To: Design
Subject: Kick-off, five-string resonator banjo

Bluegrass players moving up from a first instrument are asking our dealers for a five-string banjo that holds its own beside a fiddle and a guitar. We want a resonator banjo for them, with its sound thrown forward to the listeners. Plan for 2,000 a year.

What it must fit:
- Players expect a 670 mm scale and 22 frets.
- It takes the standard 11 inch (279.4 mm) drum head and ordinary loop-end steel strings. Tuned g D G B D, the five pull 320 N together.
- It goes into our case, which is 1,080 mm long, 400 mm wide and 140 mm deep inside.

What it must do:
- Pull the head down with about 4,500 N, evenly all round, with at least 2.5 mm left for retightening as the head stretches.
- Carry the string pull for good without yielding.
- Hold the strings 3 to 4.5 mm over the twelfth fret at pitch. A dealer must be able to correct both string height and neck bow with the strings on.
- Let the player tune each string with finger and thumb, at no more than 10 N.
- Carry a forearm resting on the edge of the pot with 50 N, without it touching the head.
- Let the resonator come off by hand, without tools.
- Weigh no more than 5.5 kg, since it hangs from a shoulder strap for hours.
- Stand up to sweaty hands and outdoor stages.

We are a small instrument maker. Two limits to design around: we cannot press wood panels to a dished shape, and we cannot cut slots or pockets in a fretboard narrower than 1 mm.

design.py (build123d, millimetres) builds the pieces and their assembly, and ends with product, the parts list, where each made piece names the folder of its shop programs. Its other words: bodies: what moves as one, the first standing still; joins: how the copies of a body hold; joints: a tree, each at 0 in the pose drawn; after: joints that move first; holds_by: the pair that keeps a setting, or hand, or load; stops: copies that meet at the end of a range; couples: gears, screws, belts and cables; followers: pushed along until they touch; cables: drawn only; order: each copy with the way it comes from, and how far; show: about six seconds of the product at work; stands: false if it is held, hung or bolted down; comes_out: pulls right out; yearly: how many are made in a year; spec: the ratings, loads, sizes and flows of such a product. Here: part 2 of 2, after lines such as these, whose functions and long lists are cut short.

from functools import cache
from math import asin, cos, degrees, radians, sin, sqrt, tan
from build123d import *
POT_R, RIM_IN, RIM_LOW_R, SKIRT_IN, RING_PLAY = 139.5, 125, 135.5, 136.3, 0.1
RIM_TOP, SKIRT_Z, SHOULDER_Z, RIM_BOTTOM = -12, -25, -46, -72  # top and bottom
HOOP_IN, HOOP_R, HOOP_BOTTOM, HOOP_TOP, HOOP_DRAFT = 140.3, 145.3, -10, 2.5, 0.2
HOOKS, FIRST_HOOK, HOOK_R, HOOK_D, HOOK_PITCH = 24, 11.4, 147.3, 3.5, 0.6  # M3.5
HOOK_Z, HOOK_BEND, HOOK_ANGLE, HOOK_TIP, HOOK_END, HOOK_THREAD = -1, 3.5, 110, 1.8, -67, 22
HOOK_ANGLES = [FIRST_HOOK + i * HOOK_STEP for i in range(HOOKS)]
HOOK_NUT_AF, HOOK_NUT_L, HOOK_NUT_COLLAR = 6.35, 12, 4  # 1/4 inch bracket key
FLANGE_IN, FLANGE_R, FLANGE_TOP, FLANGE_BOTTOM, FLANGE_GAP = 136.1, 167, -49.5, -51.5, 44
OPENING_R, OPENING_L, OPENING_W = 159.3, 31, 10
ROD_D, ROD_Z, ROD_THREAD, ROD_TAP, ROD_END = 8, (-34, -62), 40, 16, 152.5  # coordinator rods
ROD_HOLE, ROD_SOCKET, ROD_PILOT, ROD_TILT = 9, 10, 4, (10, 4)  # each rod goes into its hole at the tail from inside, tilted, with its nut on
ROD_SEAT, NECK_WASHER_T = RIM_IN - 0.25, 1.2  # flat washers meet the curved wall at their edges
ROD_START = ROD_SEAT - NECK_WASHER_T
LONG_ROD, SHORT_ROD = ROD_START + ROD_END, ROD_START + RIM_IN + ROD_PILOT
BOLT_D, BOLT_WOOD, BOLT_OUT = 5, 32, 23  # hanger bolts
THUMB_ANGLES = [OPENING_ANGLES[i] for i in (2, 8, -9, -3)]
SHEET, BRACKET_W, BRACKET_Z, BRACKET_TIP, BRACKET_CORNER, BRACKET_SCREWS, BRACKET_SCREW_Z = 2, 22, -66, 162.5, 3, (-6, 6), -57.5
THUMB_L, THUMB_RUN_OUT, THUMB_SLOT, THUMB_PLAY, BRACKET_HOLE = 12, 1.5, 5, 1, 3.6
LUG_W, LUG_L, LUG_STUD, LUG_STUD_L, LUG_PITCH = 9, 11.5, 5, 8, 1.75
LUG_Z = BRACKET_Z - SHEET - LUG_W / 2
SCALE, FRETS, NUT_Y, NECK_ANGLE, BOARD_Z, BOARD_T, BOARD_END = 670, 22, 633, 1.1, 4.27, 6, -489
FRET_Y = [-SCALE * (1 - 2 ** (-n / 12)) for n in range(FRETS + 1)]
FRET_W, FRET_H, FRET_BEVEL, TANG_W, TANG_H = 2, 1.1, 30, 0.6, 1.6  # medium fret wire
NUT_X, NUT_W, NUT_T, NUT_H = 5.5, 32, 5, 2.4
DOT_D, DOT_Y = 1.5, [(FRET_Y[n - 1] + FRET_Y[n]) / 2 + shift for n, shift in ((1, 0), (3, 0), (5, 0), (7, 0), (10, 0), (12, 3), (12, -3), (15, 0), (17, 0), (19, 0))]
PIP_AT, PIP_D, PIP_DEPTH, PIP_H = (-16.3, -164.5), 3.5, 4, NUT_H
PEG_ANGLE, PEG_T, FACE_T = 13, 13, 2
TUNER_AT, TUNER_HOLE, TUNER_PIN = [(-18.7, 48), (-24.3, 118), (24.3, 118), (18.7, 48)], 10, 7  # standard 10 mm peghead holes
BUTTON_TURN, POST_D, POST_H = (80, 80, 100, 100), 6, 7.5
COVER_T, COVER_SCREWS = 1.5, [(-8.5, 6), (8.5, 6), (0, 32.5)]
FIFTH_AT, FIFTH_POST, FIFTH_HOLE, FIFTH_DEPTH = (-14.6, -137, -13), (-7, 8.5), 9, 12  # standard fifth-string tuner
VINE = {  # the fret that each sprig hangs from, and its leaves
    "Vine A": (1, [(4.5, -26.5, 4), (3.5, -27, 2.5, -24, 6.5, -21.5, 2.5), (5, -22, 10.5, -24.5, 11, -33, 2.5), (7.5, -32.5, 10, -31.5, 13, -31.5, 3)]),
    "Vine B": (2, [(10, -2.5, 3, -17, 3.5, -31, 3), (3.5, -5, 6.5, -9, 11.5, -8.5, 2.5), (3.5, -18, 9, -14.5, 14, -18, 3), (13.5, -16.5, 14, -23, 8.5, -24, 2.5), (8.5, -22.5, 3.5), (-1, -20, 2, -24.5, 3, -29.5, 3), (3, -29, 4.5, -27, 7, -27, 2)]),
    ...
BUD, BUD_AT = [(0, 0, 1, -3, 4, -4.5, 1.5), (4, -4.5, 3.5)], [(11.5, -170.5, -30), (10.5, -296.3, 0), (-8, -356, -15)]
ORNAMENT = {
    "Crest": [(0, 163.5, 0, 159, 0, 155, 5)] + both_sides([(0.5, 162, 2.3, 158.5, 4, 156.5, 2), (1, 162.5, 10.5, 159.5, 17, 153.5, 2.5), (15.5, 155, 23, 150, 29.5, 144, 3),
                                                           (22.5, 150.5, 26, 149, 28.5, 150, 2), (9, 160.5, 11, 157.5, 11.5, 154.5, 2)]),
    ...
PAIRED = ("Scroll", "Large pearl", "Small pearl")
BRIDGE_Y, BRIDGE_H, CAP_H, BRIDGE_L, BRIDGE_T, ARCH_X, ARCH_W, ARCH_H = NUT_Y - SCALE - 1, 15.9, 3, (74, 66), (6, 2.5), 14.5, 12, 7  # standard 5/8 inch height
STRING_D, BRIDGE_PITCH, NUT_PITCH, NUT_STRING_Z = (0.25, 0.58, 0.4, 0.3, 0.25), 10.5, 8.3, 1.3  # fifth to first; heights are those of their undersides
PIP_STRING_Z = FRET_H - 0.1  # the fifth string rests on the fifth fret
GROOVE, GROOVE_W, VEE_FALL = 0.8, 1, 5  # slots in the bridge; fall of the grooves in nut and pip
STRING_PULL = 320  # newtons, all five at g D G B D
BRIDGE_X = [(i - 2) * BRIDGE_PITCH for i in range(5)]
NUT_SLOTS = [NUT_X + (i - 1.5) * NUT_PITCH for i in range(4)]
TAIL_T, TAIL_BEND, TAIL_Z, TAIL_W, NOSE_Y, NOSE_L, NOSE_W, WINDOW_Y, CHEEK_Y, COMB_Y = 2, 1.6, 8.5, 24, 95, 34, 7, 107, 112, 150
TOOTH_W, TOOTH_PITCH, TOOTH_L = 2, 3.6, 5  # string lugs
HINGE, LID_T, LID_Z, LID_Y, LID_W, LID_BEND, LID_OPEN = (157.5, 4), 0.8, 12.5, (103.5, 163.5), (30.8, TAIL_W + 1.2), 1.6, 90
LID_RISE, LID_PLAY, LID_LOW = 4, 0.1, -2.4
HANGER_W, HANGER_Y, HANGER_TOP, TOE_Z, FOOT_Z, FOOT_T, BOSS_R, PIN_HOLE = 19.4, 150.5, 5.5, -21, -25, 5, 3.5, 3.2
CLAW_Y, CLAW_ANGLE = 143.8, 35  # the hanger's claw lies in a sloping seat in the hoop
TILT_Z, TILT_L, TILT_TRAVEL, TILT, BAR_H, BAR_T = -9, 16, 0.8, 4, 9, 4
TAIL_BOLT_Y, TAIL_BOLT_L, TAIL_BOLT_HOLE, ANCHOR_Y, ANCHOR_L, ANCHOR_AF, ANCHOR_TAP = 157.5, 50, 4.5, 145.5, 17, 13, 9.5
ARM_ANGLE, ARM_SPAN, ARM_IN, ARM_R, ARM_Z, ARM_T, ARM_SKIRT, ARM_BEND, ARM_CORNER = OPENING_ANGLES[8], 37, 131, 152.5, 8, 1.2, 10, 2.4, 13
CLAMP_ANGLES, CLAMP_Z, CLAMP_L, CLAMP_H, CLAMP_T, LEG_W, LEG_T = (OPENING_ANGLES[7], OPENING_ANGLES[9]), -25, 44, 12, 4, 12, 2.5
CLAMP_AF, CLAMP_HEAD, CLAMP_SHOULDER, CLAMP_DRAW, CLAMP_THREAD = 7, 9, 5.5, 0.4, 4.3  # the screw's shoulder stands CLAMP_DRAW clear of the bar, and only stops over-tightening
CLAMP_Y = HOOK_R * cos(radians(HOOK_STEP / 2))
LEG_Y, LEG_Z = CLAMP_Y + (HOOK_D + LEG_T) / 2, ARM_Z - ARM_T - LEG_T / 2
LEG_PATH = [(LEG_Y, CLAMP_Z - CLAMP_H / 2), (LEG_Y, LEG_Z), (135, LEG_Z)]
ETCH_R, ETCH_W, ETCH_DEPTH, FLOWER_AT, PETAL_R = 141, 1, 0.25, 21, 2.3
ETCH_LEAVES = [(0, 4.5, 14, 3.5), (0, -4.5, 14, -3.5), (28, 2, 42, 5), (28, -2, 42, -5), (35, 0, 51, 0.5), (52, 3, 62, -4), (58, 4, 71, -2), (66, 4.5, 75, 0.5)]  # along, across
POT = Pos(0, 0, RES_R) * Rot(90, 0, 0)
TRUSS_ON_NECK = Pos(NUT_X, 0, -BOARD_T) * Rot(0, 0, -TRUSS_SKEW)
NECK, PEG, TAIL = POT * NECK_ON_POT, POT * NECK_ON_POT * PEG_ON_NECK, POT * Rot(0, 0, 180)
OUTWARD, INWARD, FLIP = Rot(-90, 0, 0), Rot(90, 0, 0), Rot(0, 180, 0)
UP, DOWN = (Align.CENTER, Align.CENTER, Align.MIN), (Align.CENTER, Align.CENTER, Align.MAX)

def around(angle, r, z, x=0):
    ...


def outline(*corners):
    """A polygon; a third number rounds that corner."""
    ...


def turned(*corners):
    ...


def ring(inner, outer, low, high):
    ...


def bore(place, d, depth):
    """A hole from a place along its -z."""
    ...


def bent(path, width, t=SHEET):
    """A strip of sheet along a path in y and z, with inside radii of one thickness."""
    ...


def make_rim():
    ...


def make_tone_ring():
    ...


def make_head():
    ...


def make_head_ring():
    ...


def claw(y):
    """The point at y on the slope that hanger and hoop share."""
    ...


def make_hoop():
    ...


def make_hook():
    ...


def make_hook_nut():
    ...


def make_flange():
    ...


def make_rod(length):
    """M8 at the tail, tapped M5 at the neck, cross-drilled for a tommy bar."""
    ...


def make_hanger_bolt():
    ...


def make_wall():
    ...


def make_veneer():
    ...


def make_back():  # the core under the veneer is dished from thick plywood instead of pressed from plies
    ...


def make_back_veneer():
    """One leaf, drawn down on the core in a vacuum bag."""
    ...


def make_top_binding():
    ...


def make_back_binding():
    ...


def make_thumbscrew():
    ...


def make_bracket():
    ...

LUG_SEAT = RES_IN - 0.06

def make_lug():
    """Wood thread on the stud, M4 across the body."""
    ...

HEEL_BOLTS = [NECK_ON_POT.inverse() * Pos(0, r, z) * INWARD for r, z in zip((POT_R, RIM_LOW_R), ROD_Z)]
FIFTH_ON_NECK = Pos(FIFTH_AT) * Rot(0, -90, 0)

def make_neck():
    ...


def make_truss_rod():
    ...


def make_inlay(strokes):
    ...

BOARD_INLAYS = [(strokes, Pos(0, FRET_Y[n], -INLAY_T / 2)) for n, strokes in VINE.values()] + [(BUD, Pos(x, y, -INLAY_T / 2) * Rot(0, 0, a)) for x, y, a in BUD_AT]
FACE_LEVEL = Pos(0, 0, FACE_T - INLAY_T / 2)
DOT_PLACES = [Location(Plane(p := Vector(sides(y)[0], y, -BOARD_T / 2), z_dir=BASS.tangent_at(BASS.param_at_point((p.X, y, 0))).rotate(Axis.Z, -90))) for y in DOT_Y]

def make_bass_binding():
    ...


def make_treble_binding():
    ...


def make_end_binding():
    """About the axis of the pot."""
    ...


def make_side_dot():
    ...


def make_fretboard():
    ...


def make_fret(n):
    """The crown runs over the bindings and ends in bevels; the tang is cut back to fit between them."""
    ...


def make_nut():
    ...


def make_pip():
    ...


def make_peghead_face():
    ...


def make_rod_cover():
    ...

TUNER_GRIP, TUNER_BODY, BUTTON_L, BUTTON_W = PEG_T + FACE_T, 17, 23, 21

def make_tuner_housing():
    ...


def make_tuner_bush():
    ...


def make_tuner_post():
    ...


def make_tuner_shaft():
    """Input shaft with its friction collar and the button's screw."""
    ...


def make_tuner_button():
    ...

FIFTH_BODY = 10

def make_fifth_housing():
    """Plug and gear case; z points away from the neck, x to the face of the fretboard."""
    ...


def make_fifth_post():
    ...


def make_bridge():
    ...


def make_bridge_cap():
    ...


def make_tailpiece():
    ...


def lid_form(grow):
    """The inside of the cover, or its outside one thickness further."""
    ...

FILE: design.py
def make_lid():
    with BuildPart() as lid:
        add(lid_form(LID_T))
        add(lid_form(0), mode=Mode.SUBTRACT)
        with BuildSketch(Plane.YZ):  # its front edge shuts on the nose
            lip = TAIL_Z + TAIL_T + LID_PLAY
            add(outline((LID_Y[0] - 1, 20), (LID_Y[0] - 1, lip), (WINDOW_Y, lip), (WINDOW_Y + 1, 6.5, 2), (148, 6.5, 3), (153, LID_LOW, 3), (LID_Y[1], LID_LOW, 3), (LID_Y[1], 20)))
            with Locations(HINGE):
                Circle(1.55, mode=Mode.SUBTRACT)
        extrude(amount=20, both=True, mode=Mode.INTERSECT)
    return lid.part


@cache
def hanger_section():
    lip, low, end = claw(CLAW_Y + 0.2), FOOT_Z - FOOT_T, ANCHOR_Y + ANCHOR_L
    inside = [(*claw(HOOP_IN + 0.3), 0.4), lip, (HOOP_R - HOOP_DRAFT, lip[1], 0.5), (HOOP_R, HOOP_BOTTOM), (HOOP_R + 0.7, HOOP_BOTTOM - 1), (HOOP_R + 0.7, TOE_Z, 1),
              (POT_R, TOE_Z, 0.5), (POT_R, SKIRT_Z + 0.5, 0.5), (HANGER_Y, low, 3)]
    outside = [(end, low, 1), (end, FOOT_Z, 1), (HANGER_Y, FOOT_Z, 1.5), (HANGER_Y, HINGE[1] - BOSS_R, 1.5), (HINGE[0], HINGE[1] - BOSS_R), (HINGE[0], HANGER_TOP), (HOOP_IN + 0.3, HANGER_TOP, 1.5)]
    with BuildSketch() as sketch:
        add(outline(*inside, *outside))
        with Locations(HINGE):
            Circle(BOSS_R)
    return sketch.sketch


HANGER_HOLES = [(Pos(HANGER_W / 2, *HINGE) * Rot(0, 90, 0), PIN_HOLE, HANGER_W + 2), (Pos(0, TAIL_BOLT_Y, FOOT_Z - FOOT_T) * FLIP, TAIL_BOLT_HOLE, FOOT_T + 2)]


def make_hanger():
    with BuildPart() as hanger:
        extrude(Plane.YZ * hanger_section(), HANGER_W / 2, both=True)
        add([bore(*hole) for hole in HANGER_HOLES], mode=Mode.SUBTRACT)
    return hanger.part


BAR_L = TAIL_W - 2 * TAIL_T


def make_tilt_bar():  # tapped M4
    with BuildPart() as bar:
        Box(BAR_L, BAR_H, BAR_T, align=DOWN)
        Hole(2)
    return bar.part


ANCHOR_CROSS_HOLE = (Pos(0, ANCHOR_AF / 2, TAIL_BOLT_Y - ANCHOR_Y) * OUTWARD, TAIL_BOLT_HOLE, ANCHOR_AF + 2)


def make_anchor():
    """Screwed on the end of the long rod, beyond its nut, which a spanner reaches from behind."""
    with BuildPart() as anchor:
        extrude(hexagon(ANCHOR_AF), ANCHOR_L)
        add([bore(FLIP, ROD_D, ANCHOR_TAP), bore(FLIP, 6.8, ANCHOR_L), bore(*ANCHOR_CROSS_HOLE)], mode=Mode.SUBTRACT)
    return anchor.part


# ---- Armrest
def on_arm(along, across):
    return Vector(0, ETCH_R + across).rotate(Axis.Z, along / radians(ETCH_R))


def etching():
    """Lines of the pattern: a diamond, two flowers and their leaves."""
    wires = [Wire.make_polygon([on_arm(7, 0), on_arm(0, -3.5), on_arm(-7, 0), on_arm(0, 3.5)])]
    for side in (1, -1):
        for a in range(0, 360, 60):
            petal = Pos(on_arm(side * FLOWER_AT + 4.2 * cos(radians(a)), 4.2 * sin(radians(a))))
            wires.append(petal * Wire([Edge.make_circle(PETAL_R, start_angle=start, end_angle=start + 180) for start in (0, 180)]))
        for u0, v0, u1, v1 in ETCH_LEAVES:
            a, b = on_arm(side * u0, v0), on_arm(side * u1, v1)
            wires.append(Wire([Edge.make_three_point_arc(a, (a + b) / 2 + (b - a).rotate(Axis.Z, turn) * 0.14, b) for turn in (90, -90)]))
    return wires


@cache
def arm_outline():
    """Seen from above, and a little wider at the skirt."""
    with BuildSketch() as sketch:
        Circle(ARM_R + 2)
        Circle(ARM_IN, mode=Mode.SUBTRACT)
        Polygon((0, 0), *[(x * 200 * tan(radians(ARM_SPAN)), 200) for x in (1, -1)], align=None, mode=Mode.INTERSECT)
        fillet(sketch.vertices().sort_by_distance((0, 0, 0))[:2], ARM_CORNER)
    return sketch.sketch


def make_armrest():
    low, inner = ARM_Z - ARM_SKIRT, ARM_R - ARM_T
    with BuildPart() as arm:
        add(turned((ARM_IN - 1, ARM_Z), (ARM_R, ARM_Z, ARM_BEND + ARM_T), (ARM_R, low), (inner, low), (inner, ARM_Z - ARM_T, ARM_BEND), (ARM_IN - 1, ARM_Z - ARM_T)))
        extrude(arm_outline(), 20, both=True, mode=Mode.INTERSECT)
        with BuildSketch(Plane.XY.offset(ARM_Z)):
            for wire in etching():
                for edge in wire.edges():
                    add(Face(Wire([edge]).offset_2d(ETCH_W / 2)))
        extrude(amount=-ETCH_DEPTH, mode=Mode.SUBTRACT)
    return arm.part


def make_arm_leg():
    with BuildPart() as leg:
        add(bent(LEG_PATH, LEG_W, LEG_T))
        with BuildSketch(Plane.XZ.offset(-CLAMP_Y - HOOK_D / 2)):
            with Locations((0, CLAMP_Z)):
                RectangleRounded(CLAMP_L, CLAMP_H, 2)
        extrude(amount=-LEG_T)
        add(bore(Pos(0, ARM_R, CLAMP_Z) * OUTWARD, CLAMP_SHOULDER + 0.3, 8), mode=Mode.SUBTRACT)
    return leg.part


def make_clamp_bar():  # tapped M4
    with BuildPart() as bar:
        with BuildSketch():
            RectangleRounded(CLAMP_L, CLAMP_H, 2)
            Circle(2, mode=Mode.SUBTRACT)
        extrude(amount=CLAMP_T)
    return bar.part


CLAMP_GRIP, CLAMP_RELIEF = LEG_T + HOOK_D - CLAMP_DRAW, (3, 1.2)


def make_clamp_screw():
    (core, relief), tip = CLAMP_RELIEF, -CLAMP_GRIP - CLAMP_THREAD
    with BuildPart() as screw:
        extrude(hexagon(CLAMP_AF), CLAMP_HEAD)
        Cone(CLAMP_AF / 2 - 1 + CLAMP_HEAD, CLAMP_AF / 2 - 1, CLAMP_HEAD, align=UP, mode=Mode.INTERSECT)
        add(turned((0, tip), (1.6, tip), (2, tip + 0.4), (2, -CLAMP_GRIP - relief), (core / 2, -CLAMP_GRIP - relief), (core / 2, -CLAMP_GRIP), (CLAMP_SHOULDER / 2, -CLAMP_GRIP), (CLAMP_SHOULDER / 2, 0), (0, 0)))
    return screw.part


# ---- Standard parts
def make_screw(d, length, head_d, head_h, head, point=0.5):
    with BuildPart() as screw:
        add(turned((0, -length), (max(d / 2 - point, 0.2), -length), (d / 2, point - length), (d / 2, 0), (0, 0)))
        add(turned((0, 0), (head_d / 2, 0), (head_d / 2, head_h, head_h * (0.55 if head == "pan" else 0.1)), (0, head_h)))
        with BuildSketch(Plane.XY.offset(head_h)):
            if head == "pan":
                Rectangle(0.55 * head_d, 0.12 * head_d)
                Rectangle(0.12 * head_d, 0.55 * head_d)
            else:
                add(hexagon(0.75 * d))
        extrude(amount=-0.55 * head_h, mode=Mode.SUBTRACT)
    return screw.part


def hexagon(flats):
    with BuildSketch() as sketch:
        RegularPolygon(flats / 2, 6, major_radius=False)
    return sketch.sketch


def make_hex_nut(d, flats, height):
    with BuildPart() as nut:
        extrude(hexagon(flats), height)
        Hole(d / 2)
    return nut.part

RIVET_GRIP = LID_W[1] + 2 * LID_T


def make_rivet():
    return turned((0, 1.8), (2.6, 1.8, 1.7), (2.6, 0), (1.5, 0), (1.5, -RIVET_GRIP), (2.6, -RIVET_GRIP), (2.6, -RIVET_GRIP - 1.8, 1.7), (0, -RIVET_GRIP - 1.8))


TUNERS = [PEG * Pos(x, y, -PEG_T) for x, y in TUNER_AT]
BUTTONS = [place * Pos(0, 0, -TUNER_BODY) * Rot(0, 0, turn) for place, turn in zip(TUNERS, BUTTON_TURN)]
FIFTH = NECK * FIFTH_ON_NECK
FIFTH_BUTTON, FIFTH_POST_AT = FIFTH * Pos(0, 0, FIFTH_BODY + 1) * FLIP * Rot(0, 0, 90), NECK * Pos(FIFTH_AT) * Pos(FIFTH_POST)
BRIDGE = POT * Pos(0, BRIDGE_Y - BRIDGE_T[1] / 2, 0)
HINGES = [TAIL * Pos(0, *HINGE) * Rot(0, turn, 0) for turn in (90, -90)]
TILT_SCREW = TAIL * Pos(0, HANGER_Y + TILT_L, TILT_Z) * OUTWARD

if __name__ == "__main__":
    hook, hook_nut, thumbscrew, bracket, lug, dot, bud = make_hook(), make_hook_nut(), make_thumbscrew(), make_bracket(), make_lug(), make_side_dot(), make_inlay(BUD)
    housing, bush, tuner_post, shaft, button = make_tuner_housing(), make_tuner_bush(), make_tuner_post(), make_tuner_shaft(), make_tuner_button()
    rod_nut, rod_washer = make_hex_nut(8, 13, 6.8), ring(4.2, 8, 0, 1.6)
    wave_washer = ring(1.6, 3.5, 0, 0.5)
    bracket_screw, cover_screw = make_screw(2.9, 9.5, 5.5, 2.4, "pan", 2.3), make_screw(2.2, 13, 4.2, 1.8, "pan", 1.8)
    vine = {name: NECK * place * make_inlay(strokes) for name, (strokes, place) in zip(VINE, BOARD_INLAYS)}
    ornament = {name: make_inlay(strokes) for name, strokes in ORNAMENT.items()}
    fret = {n: NECK * Pos(0, FRET_Y[n]) * make_fret(n) for n in range(1, FRETS + 1)}
    assembly = Compound(children=[
        POT * make_rim(),  # Rim-1
        POT * make_tone_ring(),  # Tone ring-1
        POT * make_head(),  # Head-1
        POT * make_head_ring(),  # Head ring-1
        POT * make_hoop(),  # Tension hoop-1
        POT * make_flange(),  # Flange-1
        *[POT * around(a, HOOK_R, HOOK_Z) * hook for a in HOOK_ANGLES],  # Hook
        *[POT * around(a, HOOK_R, FLANGE_BOTTOM) * FLIP * hook_nut for a in HOOK_ANGLES],  # Hook nut
        POT * Pos(0, ROD_START, ROD_Z[0]) * INWARD * make_rod(SHORT_ROD),  # Short rod-1
        POT * Pos(0, ROD_START, ROD_Z[1]) * INWARD * make_rod(LONG_ROD),  # Long rod-1
        *[POT * Pos(0, ROD_SEAT, z) * INWARD * ring(2.65, 7.5, 0, NECK_WASHER_T) for z in ROD_Z],  # Neck washer
        *[TAIL * Pos(0, ROD_SEAT, z) * INWARD * rod_washer for z in ROD_Z],  # Rod washer
        TAIL * Pos(0, RIM_LOW_R, ROD_Z[1]) * OUTWARD * rod_washer,  # Rod washer-3
        *[TAIL * Pos(0, ROD_SEAT - 1.6, z) * INWARD * rod_nut for z in ROD_Z],  # Rod nut
        TAIL * Pos(0, RIM_LOW_R + 1.6, ROD_Z[1]) * OUTWARD * rod_nut,  # Rod nut-3
        POT * make_wall(),  # Resonator wall-1
        POT * make_veneer(),  # Resonator veneer-1
        POT * make_back(),  # Resonator back-1
        POT * make_back_veneer(),  # Back veneer-1
        POT * make_top_binding(),  # Top binding-1
        POT * make_back_binding(),  # Back binding-1
        *[POT * around(a, LUG_SEAT, LUG_Z) * OUTWARD * lug for a in THUMB_ANGLES],  # Wall lug
        *[POT * Rot(0, 0, a) * bracket for a in THUMB_ANGLES],  # Bracket
        *[POT * around(a, RIM_LOW_R + SHEET, BRACKET_SCREW_Z, x) * OUTWARD * bracket_screw for a in THUMB_ANGLES for x in BRACKET_SCREWS],  # Bracket screw
        *[POT * around(a, OPENING_R, BRACKET_Z) * thumbscrew for a in THUMB_ANGLES],  # Thumbscrew
        NECK * make_neck(),  # Neck-1
        *[NECK * place * make_hanger_bolt() for place in HEEL_BOLTS],  # Hanger bolt
        NECK * TRUSS_ON_NECK * make_truss_rod(),  # Truss rod-1
        NECK * make_fretboard(),  # Fretboard-1
        NECK * make_bass_binding(),  # Bass binding-1
        NECK * make_treble_binding(),  # Treble binding-1
        NECK * Pos(0, -NUT_Y) * make_end_binding(),  # End binding-1
        *[NECK * place * dot for place in DOT_PLACES],  # Side dot
        vine["Vine A"],  # Vine A-1
        vine["Vine B"],  # Vine B-1
        vine["Vine C"],  # Vine C-1
        vine["Vine D"],  # Vine D-1
        vine["Vine E"],  # Vine E-1
        vine["Vine F"],  # Vine F-1
        vine["Vine G"],  # Vine G-1
        vine["Vine H"],  # Vine H-1
        vine["Vine I"],  # Vine I-1
        vine["Vine J"],  # Vine J-1
        vine["Vine K"],  # Vine K-1
        vine["Vine L"],  # Vine L-1
        vine["Vine M"],  # Vine M-1
        vine["Vine N"],  # Vine N-1
        vine["Vine O"],  # Vine O-1
        vine["Vine P"],  # Vine P-1
        vine["Vine Q"],  # Vine Q-1
        *[NECK * place * bud for _, place in BOARD_INLAYS[len(VINE):]],  # Bud
        fret[1],  # Fret 1-1
        fret[2],  # Fret 2-1
        fret[3],  # Fret 3-1
        fret[4],  # Fret 4-1
        fret[5],  # Fret 5-1
        fret[6],  # Fret 6-1
        fret[7],  # Fret 7-1
        fret[8],  # Fret 8-1
        fret[9],  # Fret 9-1
        fret[10],  # Fret 10-1
        fret[11],  # Fret 11-1
        fret[12],  # Fret 12-1
        fret[13],  # Fret 13-1
        fret[14],  # Fret 14-1
        fret[15],  # Fret 15-1
        fret[16],  # Fret 16-1
        fret[17],  # Fret 17-1
        fret[18],  # Fret 18-1
        fret[19],  # Fret 19-1
        fret[20],  # Fret 20-1
        fret[21],  # Fret 21-1
        fret[22],  # Fret 22-1
        NECK * Pos(NUT_X, NUT_T / 2) * make_nut(),  # Nut-1
        NECK * Pos(PIP_AT) * make_pip(),  # Pip-1
        PEG * make_peghead_face(),  # Peghead face-1
        PEG * FACE_LEVEL * ornament["Crest"],  # Crest-1
        PEG * FACE_LEVEL * ornament["Clover"],  # Clover-1
        PEG * FACE_LEVEL * ornament["Fleur"],  # Fleur-1
        *[PEG * FACE_LEVEL * side * ornament["Scroll"] for side in (Pos(), FLIP)],  # Scroll
        *[PEG * FACE_LEVEL * side * ornament["Large pearl"] for side in (Pos(), FLIP)],  # Large pearl
        *[PEG * FACE_LEVEL * side * ornament["Small pearl"] for side in (Pos(), FLIP)],  # Small pearl
        PEG * Pos(0, 0, FACE_T) * make_rod_cover(),  # Rod cover-1
        *[PEG * Pos(x, y, FACE_T + COVER_T) * cover_screw for x, y in COVER_SCREWS],  # Cover screw
        *[place * housing for place in TUNERS],  # Tuner housing
        *[place * Pos(0, 0, TUNER_GRIP) * bush for place in TUNERS],  # Tuner bush
        *[place * tuner_post for place in TUNERS],  # Tuner post
        *[place * shaft for place in BUTTONS],  # Tuner shaft
        *[place * button for place in BUTTONS],  # Tuner button
        FIFTH * make_fifth_housing(),  # Fifth housing-1
        FIFTH_POST_AT * make_fifth_post(),  # Fifth post-1
        FIFTH_BUTTON * shaft,  # Fifth shaft-1
        FIFTH_BUTTON * button,  # Fifth button-1
        BRIDGE * make_bridge(),  # Bridge-1
        BRIDGE * make_bridge_cap(),  # Bridge cap-1
        TAIL * make_tailpiece(),  # Tailpiece-1
        TAIL * make_lid(),  # Tailpiece cover-1
        TAIL * make_hanger(),  # Tailpiece hanger-1
        TILT_SCREW * Pos(0, 0, -TILT_TRAVEL) * make_tilt_bar(),  # Tilt bar-1
        TAIL * Pos(0, ANCHOR_Y, ROD_Z[1]) * OUTWARD * make_anchor(),  # Tailpiece anchor-1
        HINGES[0] * Pos(0, 0, RIVET_GRIP / 2) * make_rivet(),  # Rivet-1
        *[place * Pos(0, 0, TAIL_W / 2 + 0.05) * wave_washer for place in HINGES],  # Wave washer
        TILT_SCREW * make_screw(4, TILT_L, 7, 4, "socket"),  # Tilt screw-1
        TAIL * Pos(0, TAIL_BOLT_Y, ROD_Z[1] - ANCHOR_AF / 2) * FLIP * make_screw(4, TAIL_BOLT_L, 7, 4, "socket"),  # Tail bolt-1
        TAIL * Pos(0, TAIL_BOLT_Y, FOOT_Z) * (make_hex_nut(4, 7, 3.2) + ring(2, 3.2, 3.2, 5)),  # Tail nut-1
        POT * Rot(0, 0, ARM_ANGLE) * make_armrest(),  # Armrest-1
        *[POT * Rot(0, 0, a) * make_arm_leg() for a in CLAMP_ANGLES],  # Armrest leg
        *[POT * around(a, CLAMP_Y - HOOK_D / 2, CLAMP_Z) * INWARD * make_clamp_bar() for a in CLAMP_ANGLES],  # Clamp bar
        *[POT * around(a, LEG_Y + LEG_T / 2, CLAMP_Z) * OUTWARD * make_clamp_screw() for a in CLAMP_ANGLES],  # Clamp screw
    ])


def at(place, *point):
    return list((place * Pos(*point)).position) if point else list(place.position)


def way(place, *direction):
    return list((place * Pos(*direction)).position - place.position)


def copies(name, count):
    return [f"{name}-{i}" for i in range(1, count + 1)]


def made(name, material, finish, **more):
    return {name: {"folder": name.lower().replace(" ", "_"), "material": material, "finish": finish, **more}}


def thread(male, d, pitch, start, end):
    return {"male": male, "d": d, "pitch": pitch, "from": list(start), "to": list(end)}


def rod_threads(length):
    return [thread(False, BOLT_D, 0.8, (0, 0, 0), (0, 0, ROD_TAP)), thread(True, ROD_D, 1.25, (0, 0, length - ROD_THREAD), (0, 0, length))]


def string(i):
    """From the loop on its lug, under the nose, over bridge and nut or pip, to its post."""
    d, lug_x, nose_x = STRING_D[i], (2 - i) * TOOTH_PITCH, (12.5, 5.5, 0, -5.5, -12.5)[i]
    top, under = TAIL_Z + TAIL_T + d / 2, TAIL_Z - d / 2
    path = [at(TAIL, lug_x, COMB_Y, top), at(TAIL, max(-11.8, min(11.8, nose_x)), WINDOW_Y, top), at(TAIL, nose_x, NOSE_Y + NOSE_W / 2, under), at(TAIL, nose_x, NOSE_Y - NOSE_W / 2, under),
            at(POT, BRIDGE_X[i], BRIDGE_Y, BRIDGE_H - GROOVE + d / 2)]
    if i == 0:
        path.append(at(NECK, PIP_AT[0], FRET_Y[5], FRET_H + d / 2))
        x, y, z, length, end = PIP_AT[0], PIP_AT[1] - PIP_D / 2, PIP_STRING_Z, PIP_D, at(FIFTH_POST_AT, 2.2, 0, -FIFTH_AT[2] - 2.5)
    else:
        x, y, z, length, end = NUT_SLOTS[i - 1], 0, NUT_STRING_Z, NUT_T, at(TUNERS[i - 1], 2.2 if i < 3 else -2.2, 0, TUNER_GRIP + POST_H - 2)
    path += [at(NECK, x, y + run, z + d / 2 - run * tan(radians(VEE_FALL))) for run in (0, length)] + [end]
    bodies, through = ["tailpiece"] * 4 + ["frame"] * 5, []  # the last end is wound on its post
    for k, (a, b) in enumerate(zip(map(Vector, path), map(Vector, path[1:]))):
        along = (b - a).normalized()
        through += [[bodies[k], list(a + along * 0.3), list(along)], [bodies[k + 1], list(b - along * 0.3), list(along)]]
    return {"d": d, "finish": "stainless steel", "through": through}


CREAM, PEARL, BLACK, ORANGE, BROWN = "#e6e0c8 plastic", "#e4e4e0 plastic", "#141212 paint", "#c4562a paint", "#74301e paint"
DRUM_HEAD, PLANETARY, GEARED = "banjo head 11 inch, frosted", "planetary banjo tuner 4:1", "geared fifth-string banjo tuner"
FRET_COPIES, VINE_COPIES = [f"Fret {n}-1" for n in range(1, FRETS + 1)], [f"{name}-1" for name in VINE] + copies("Bud", len(BUD_AT))
ORNAMENT_COPIES = [copy for name in ORNAMENT for copy in copies(name, 1 + (name in PAIRED))]
FRONT, BEHIND, NECKWARD, TAILWARD = [0, -1, 0], [0, 1, 0], [0, 0, 1], [0, 0, -1]
BOARD_FRONT, PEG_FRONT, PEG_BEHIND = way(NECK, 0, 0, 1), way(PEG, 0, 0, 1), way(PEG, 0, 0, -1)
TUNER_SETS = [(f"Tuner housing-{i}", f"Tuner post-{i}", f"Tuner shaft-{i}", f"Tuner button-{i}", TUNERS[i - 1], BUTTONS[i - 1], 1 / 4) for i in range(1, 5)] \
    + [("Fifth housing-1", "Fifth post-1", "Fifth shaft-1", "Fifth button-1", FIFTH_POST_AT, FIFTH_BUTTON, 1 / 4)]
TILT_TURN, THUMB_OUT = round(TILT_TRAVEL / 0.7 * 360), 18 * 360


def put(names, direction, travel):
    return {"put": [names] if isinstance(names, str) else list(names), "from": direction, "travel": travel}


def swing_in(group, z, angle, wall):
    """A rod is tilted about the middle of the wall that holds it, until it clears the edge of the rim."""
    return {"put": [group], "turn": {"at": at(TAIL, 0, RIM_IN + wall / 2, z - 7), "axis": way(POT, -1, 0, 0), "angle": angle},
            "path": [way(POT * Rot(-angle, 0, 0), 0, 30, 0), way(POT, 0, 0, -60)]}


def radial(angle):
    return way(POT * Rot(0, 0, angle), 0, 1, 0)


product = {
    "name": "Five-string resonator banjo",
    "yearly": 2000,
    "stands": False,
    "pieces": {
        **made("Rim", "maple", ORANGE), **made("Tone ring", "brass CC754S", "chrome"), **made("Tension hoop", "zinc", "chrome"), **made("Flange", "zinc", "chrome"),
        **made("Hook", "bolt steel 23MnB4", "chrome", threads=[thread(True, HOOK_D, HOOK_PITCH, (0, 0, HOOK_END - HOOK_Z), (0, 0, HOOK_END - HOOK_Z + HOOK_THREAD))]),
        **made("Hook nut", "cold-heading steel C10C", "chrome", threads=[thread(False, HOOK_D, HOOK_PITCH, (0, 0, 0), (0, 0, HOOK_NUT_L))]),
        **made("Short rod", "free-cutting steel 11SMnPb30", "chrome", threads=rod_threads(SHORT_ROD)),
        **made("Long rod", "free-cutting steel 11SMnPb30", "chrome", threads=rod_threads(LONG_ROD)),
        **made("Resonator wall", "plywood", BLACK), **made("Resonator veneer", "mahogany", BROWN), **made("Resonator back", "plywood", BLACK),
        **made("Top binding", "ABS", CREAM), **made("Back binding", "ABS", CREAM), **made("Bass binding", "ABS", CREAM), **made("Treble binding", "ABS", CREAM), **made("End binding", "ABS", CREAM),
        **made("Thumbscrew", "brass C360", "chrome", threads=[thread(True, 4, 0.7, (0, 0, -THUMB_L), (0, 0, -THUMB_RUN_OUT))]), **made("Bracket", "steel DC01", "chrome"),
        **made("Neck", "mahogany", BLACK), **made("Fretboard", "rosewood", "#544a4a paint"), **made("Peghead face", "maple", BLACK),  # the fretboard is stained and oiled
        **made("Side dot", "ABS", "black plastic"), **made("Nut", "ABS", CREAM), **made("Pip", "ABS", CREAM), **made("Rod cover", "ABS", "black plastic"),
        **{name: made(name, "acrylic", PEARL)[name] for name in (*VINE, "Bud", *ORNAMENT)},
        **{name: made(name, "nickel silver", "nickel")[name] for name in (copy[:-2] for copy in FRET_COPIES)},
        **made("Bridge", "maple", "maple"), **made("Bridge cap", "rosewood", "rosewood"),
        **made("Tailpiece", "structural steel S355", "chrome"), **made("Tailpiece cover", "steel DC01", "chrome"), **made("Tilt bar", "structural steel S355", "chrome"),
        **made("Tailpiece hanger", "aluminium 6061-T6", "aluminium"), **made("Tailpiece anchor", "brass C360", "chrome", threads=[thread(False, ROD_D, 1.25, (0, 0, 0), (0, 0, ANCHOR_TAP))]),
        **made("Clamp screw", "free-cutting steel 11SMnPb30", "chrome", threads=[thread(True, 4, 0.7, (0, 0, -CLAMP_GRIP - CLAMP_THREAD), (0, 0, -CLAMP_GRIP - CLAMP_RELIEF[1]))]),
        **made("Armrest", "steel DC01", "chrome"), **made("Armrest leg", "structural steel S355", "chrome"), **made("Clamp bar", "structural steel S355", "chrome"),
        "Head": {"bought": DRUM_HEAD, "material": "PET", "finish": "#d6d7d9 plastic", "grams": 22},
        "Head ring": {"bought": DRUM_HEAD, "material": "aluminium 6063-T6", "finish": "aluminium", "grams": 60},
        "Back veneer": {"bought": "mahogany face veneer 0.6 mm, spliced and clipped to size", "material": "mahogany", "finish": BROWN},
        "Truss rod": {"bought": "two-way truss rod 440 mm", "material": "steel C45", "finish": "blackened steel", "grams": 130},
        "Hanger bolt": {"bought": "hanger bolt M5 x 55", "material": "bolt steel 23MnB4", "finish": "zinc steel",
                        "threads": [thread(True, BOLT_D, -2.2, (0, 0, 0), (0, 0, -BOLT_WOOD)), thread(True, BOLT_D, 0.8, (0, 0, 4), (0, 0, BOLT_OUT))]},
        "Neck washer": {"bought": "large washer ISO 7093, 5.3 x 15 x 1.2", "material": "mild steel S235", "finish": "chrome"},

        "Wall lug": {"bought": "resonator wall lug M4 with wood thread", "material": "brass C360", "finish": "chrome",
                     "threads": [thread(False, 4, 0.7, (0, -LUG_W / 2, OPENING_R - LUG_SEAT), (0, LUG_W / 2, OPENING_R - LUG_SEAT)), thread(True, LUG_STUD, -LUG_PITCH, (0, 0, 0), (0, 0, LUG_STUD_L))]},
        "Tuner housing": {"bought": PLANETARY, "material": "zinc", "finish": "chrome", "threads": [thread(False, 8, 0.75, (0, 0, 2), (0, 0, 10))]},
        "Tuner bush": {"bought": "tuner bush M8 x 0.75", "material": "brass C360", "finish": "chrome", "threads": [thread(True, 8, 0.75, (0, 0, -11), (0, 0, 0))]},
        **{f"{kind} {part}": {"bought": unit, "material": "brass C360", "finish": "chrome"} for kind, unit in (("Tuner", PLANETARY), ("Fifth", GEARED)) for part in ("post", "shaft")},
        "Tuner button": {"bought": PLANETARY, "material": "acrylic", "finish": PEARL}, "Fifth button": {"bought": GEARED, "material": "acrylic", "finish": PEARL},
        "Fifth housing": {"bought": GEARED, "material": "zinc", "finish": "chrome"},
        **{name: {"bought": size, "finish": "chrome"} for name, size in {
            "Rod washer": "ISO7089 M8", "Rod nut": "ISO4032 M8", "Bracket screw": "TAPPING 2.9x9.5", "Cover screw": "TAPPING 2.2x13", "Rivet": f"RIVET 3x{RIVET_GRIP:.1f}",
            "Wave washer": "DIN137 M3", "Tilt screw": f"ISO4762 M4x{TILT_L}", "Tail bolt": f"ISO4762 M4x{TAIL_BOLT_L}", "Tail nut": "ISO10511 M4"}.items()}},
    "bodies": {"frame": ["Rim-1"], "cover": ["Tailpiece cover-1"], "tilt screw": ["Tilt screw-1"],
               "tailpiece": ["Tailpiece-1", "Tilt bar-1", "Rivet-1", *copies("Wave washer", 2)],
               "resonator": ["Resonator wall-1", "Resonator veneer-1", "Resonator back-1", "Back veneer-1", "Top binding-1", "Back binding-1", *copies("Wall lug", 4)],
               **{f"thumbscrew {i}": [copy] for i, copy in enumerate(copies("Thumbscrew", 4), 1)},
               **{f"post {i}": [unit[1]] for i, unit in enumerate(TUNER_SETS, 1)}, **{f"button {i}": list(unit[2:4]) for i, unit in enumerate(TUNER_SETS, 1)}},
    # Frets are tapped into their slots with glue, and their barbs hold them down while it sets
    "joins": [*[["Neck-1", copy, "glue"] for copy in ("Fretboard-1", "Peghead face-1", "Nut-1")], ["Fifth housing-1", "Neck-1", "press"],
              *[[copy, "Fretboard-1", "glue"] for copy in ("Bass binding-1", "Treble binding-1", "End binding-1", "Pip-1", *VINE_COPIES, *FRET_COPIES)],
              *[[copy, "Peghead face-1", "glue"] for copy in ORNAMENT_COPIES], *[[copy, "Bass binding-1", "glue"] for copy in copies("Side dot", len(DOT_Y))],
              *[[copy, "Resonator wall-1", "glue"] for copy in ("Resonator back-1", "Resonator veneer-1", "Top binding-1")],
              *[[copy, "Resonator back-1", "glue"] for copy in ("Back veneer-1", "Back binding-1")], ["Bridge cap-1", "Bridge-1", "glue"],
              ["Tilt bar-1", "Tailpiece-1", "weld"], *[[copy, "Armrest-1", "weld"] for copy in copies("Armrest leg", 2)]],  # TIG fillets on the bar, spot welds on the legs
    # Hook nuts (5 mm of travel), rods, truss rod, tail nut, armrest clamps and the sliding bridge are settings too, kept by friction, and stand here as set
    "joints": [{"name": "tilt", "type": "hinge", "on": "frame", "moves": "tailpiece", "at": at(TAIL, 0, *HINGE), "axis": way(TAIL, 1, 0, 0), "range": [0, TILT]},
               {"name": "tilt screw", "type": "screw", "on": "tailpiece", "moves": "tilt screw", "at": at(TILT_SCREW), "axis": NECKWARD, "pitch": 0.7, "range": [0, TILT_TURN]},
               {"name": "resonator", "type": "slide", "on": "frame", "moves": "resonator", "at": at(POT), "axis": BEHIND, "range": [0, 60], "comes_out": True,
                "after": {f"thumbscrew {i}": THUMB_OUT for i in range(1, 5)}},
               *[{"name": f"thumbscrew {i}", "type": "screw", "on": "resonator", "moves": f"thumbscrew {i}", "at": at(POT * around(a, OPENING_R, BRACKET_Z)), "axis": FRONT, "pitch": 0.7,
                  "range": [0, THUMB_OUT], "comes_out": True} for i, a in enumerate(THUMB_ANGLES, 1)],
               {"name": "cover", "type": "hinge", "on": "tailpiece", "moves": "cover", "at": at(TAIL, 0, *HINGE), "axis": way(TAIL, -1, 0, 0), "range": [0, LID_OPEN], "holds_by": ["Wave washer-1", "Tailpiece cover-1"]},
               *[{"name": f"button {i}", "type": "hinge", "on": "frame", "moves": f"button {i}", "at": at(unit[5]), "axis": way(unit[5], 0, 0, 1), "holds_by": [unit[0], unit[2]]} for i, unit in enumerate(TUNER_SETS, 1)],
               *[{"name": f"post {i}", "type": "hinge", "on": "frame", "moves": f"post {i}", "at": at(unit[4]), "axis": way(unit[4], 0, 0, 1)} for i, unit in enumerate(TUNER_SETS, 1)]],
    "stops": [{"joint": "cover", "at": angle, "between": ["Tailpiece cover-1", "Tailpiece-1"]} for angle in (0, LID_OPEN)]
    + [{"joint": "tilt screw", "at": TILT_TURN, "between": ["Tilt screw-1", "Tilt bar-1"]}],
    "couples": [{"follows": f"post {i}", "drive": f"button {i}", "ratio": unit[6], "between": [unit[1], unit[2]]} for i, unit in enumerate(TUNER_SETS, 1)],
    "followers": [{"joint": "tilt", "between": ["Tilt screw-1", "Tailpiece hanger-1"], "toward": -1}],
    "cables": [string(i) for i in range(5)],
    # Veneer and bindings are wrapped on, wood is lacquered after gluing, rivets are set in place, and the rods are turned onto the bolts as the neck comes in
    "order": [
        {"group": "neck", "steps": [
            {"put": ["Neck-1"]}, put("Truss rod-1", BOARD_FRONT, 20), put("Fretboard-1", BOARD_FRONT, 20), put("Peghead face-1", PEG_FRONT, 20),
            put(VINE_COPIES, BOARD_FRONT, 10), put(ORNAMENT_COPIES, PEG_FRONT, 10), put("Bass binding-1", [-1, 0, 0], 20), put("Treble binding-1", [1, 0, 0], 20),
            put("End binding-1", BOARD_FRONT, 20),
            *[put(copy, way(NECK * place, 0, 0, 1), 10) for copy, place in zip(copies("Side dot", len(DOT_Y)), DOT_PLACES)],
            put(FRET_COPIES, BOARD_FRONT, 10), put(["Nut-1", "Pip-1"], BOARD_FRONT, 20), put(copies("Hanger bolt", 2), TAILWARD, 60),
            *[put(unit[:4], PEG_BEHIND, 50) for unit in TUNER_SETS[:4]], put(copies("Tuner bush", 4), PEG_FRONT, 30), put(TUNER_SETS[4][:4], [-1, 0, 0], 30),
            put("Rod cover-1", PEG_FRONT, 15), put(copies("Cover screw", 3), PEG_FRONT, 20)]},
        {"group": "armrest", "steps": [{"put": ["Armrest-1"]}, put(copies("Armrest leg", 2), BEHIND, 20)]},
        {"group": "tailpiece", "steps": [
            {"put": ["Tailpiece-1"]}, put("Tilt bar-1", BEHIND, 20), put("Tailpiece hanger-1", BEHIND, 35), put("Tailpiece cover-1", FRONT, 25),
            put(copies("Wave washer", 2), BEHIND, 25), put("Rivet-1", way(HINGES[0], 0, 0, 1), 35), put("Tilt screw-1", TAILWARD, 25)]},
        {"group": "bridge", "steps": [{"put": ["Bridge-1"]}, put("Bridge cap-1", FRONT, 10)]},
        {"group": "resonator", "steps": [
            {"put": ["Resonator wall-1"]}, put("Resonator veneer-1", BEHIND, 50), put("Resonator back-1", BEHIND, 30), put("Back veneer-1", BEHIND, 30),
            put("Top binding-1", FRONT, 20), put("Back binding-1", BEHIND, 30),
            *[put(copy, radial(a + 180), 20) for copy, a in zip(copies("Wall lug", 4), THUMB_ANGLES)]]},
        *[{"group": rod, "steps": [{"put": [f"{rod}-1"]}, put(f"Rod nut-{i}", TAILWARD, 50), put(f"Rod washer-{i}", TAILWARD, 50)]} for i, rod in enumerate(("Short rod", "Long rod"), 1)],
        {"put": ["Rim-1"]}, put("Flange-1", BEHIND, 40),
        *[step for i, a in enumerate(THUMB_ANGLES) for step in (put(f"Bracket-{i + 1}", BEHIND, 30), put(copies("Bracket screw", 8)[2 * i:2 * i + 2], radial(a), 45))],
        put("Tone ring-1", FRONT, 30), put(["Head-1", "Head ring-1"], FRONT, 30), put("Tension hoop-1", FRONT, 30),
        put(copies("Hook", HOOKS), FRONT, 80), put(copies("Hook nut", HOOKS), BEHIND, 35),
        swing_in("@Short rod", ROD_Z[0], ROD_TILT[0], ROD_PILOT), put("Neck washer-1", BEHIND, 60), swing_in("@Long rod", ROD_Z[1], ROD_TILT[1], RIM_LOW_R - RIM_IN), put("Neck washer-2", BEHIND, 30),
        put("@neck", NECKWARD, 60), put("Rod washer-3", TAILWARD, 40), put("Rod nut-3", TAILWARD, 40), put("Tailpiece anchor-1", TAILWARD, 40),
        *[put(copy, way(POT * Rot(0, 0, a), side, 0, 0), 60) for copy, a, side in zip(copies("Clamp bar", 2), CLAMP_ANGLES, (1, -1))], put("@armrest", FRONT, 50),
        *[put(copy, radial(a), 30) for copy, a in zip(copies("Clamp screw", 2), CLAMP_ANGLES)],
        {"put": ["@tailpiece"], "path": [way(TAIL, 0, 0, 3), way(TAIL, 0, 60, 0)]}, put("Tail nut-1", TAILWARD, 20), put("Tail bolt-1", BEHIND, 60),
        put("@bridge", FRONT, 30), put("@resonator", BEHIND, 60), put(copies("Thumbscrew", 4), FRONT, 90)],
    "show": [{"move": {"cover": LID_OPEN}, "seconds": 1}, {"move": {"button 1": 360, "button 2": 360}, "seconds": 1.2}, {"move": {"button 3": -360, "button 4": -360}, "seconds": 1.2},
             {"move": {"button 5": 360}, "seconds": 1}, {"move": {"cover": 0}, "seconds": 1}, {"move": {"tilt screw": TILT_TURN}, "seconds": 1}],
    "spec": {"grams": 4100, "size": [980, 354, None],
             "work": [{"drive": "button 1", "by": "finger", "out": "post 1", "travel": 90, "newtons": STRING_PULL / 5 * POST_D / 2}],
             "loads": [{"on": "Neck-1", "newtons": STRING_PULL, "way": TAILWARD, "at": at(NECK, NUT_X, NUT_T, -BOARD_T)},
                       {"on": "Tailpiece-1", "newtons": STRING_PULL, "way": NECKWARD, "at": at(TAIL, 0, COMB_Y, TAIL_Z + TAIL_T / 2)},
                       {"on": "Armrest-1", "newtons": 50, "way": BEHIND, "at": at(POT * around(ARM_ANGLE, ETCH_R, ARM_Z))}]}}
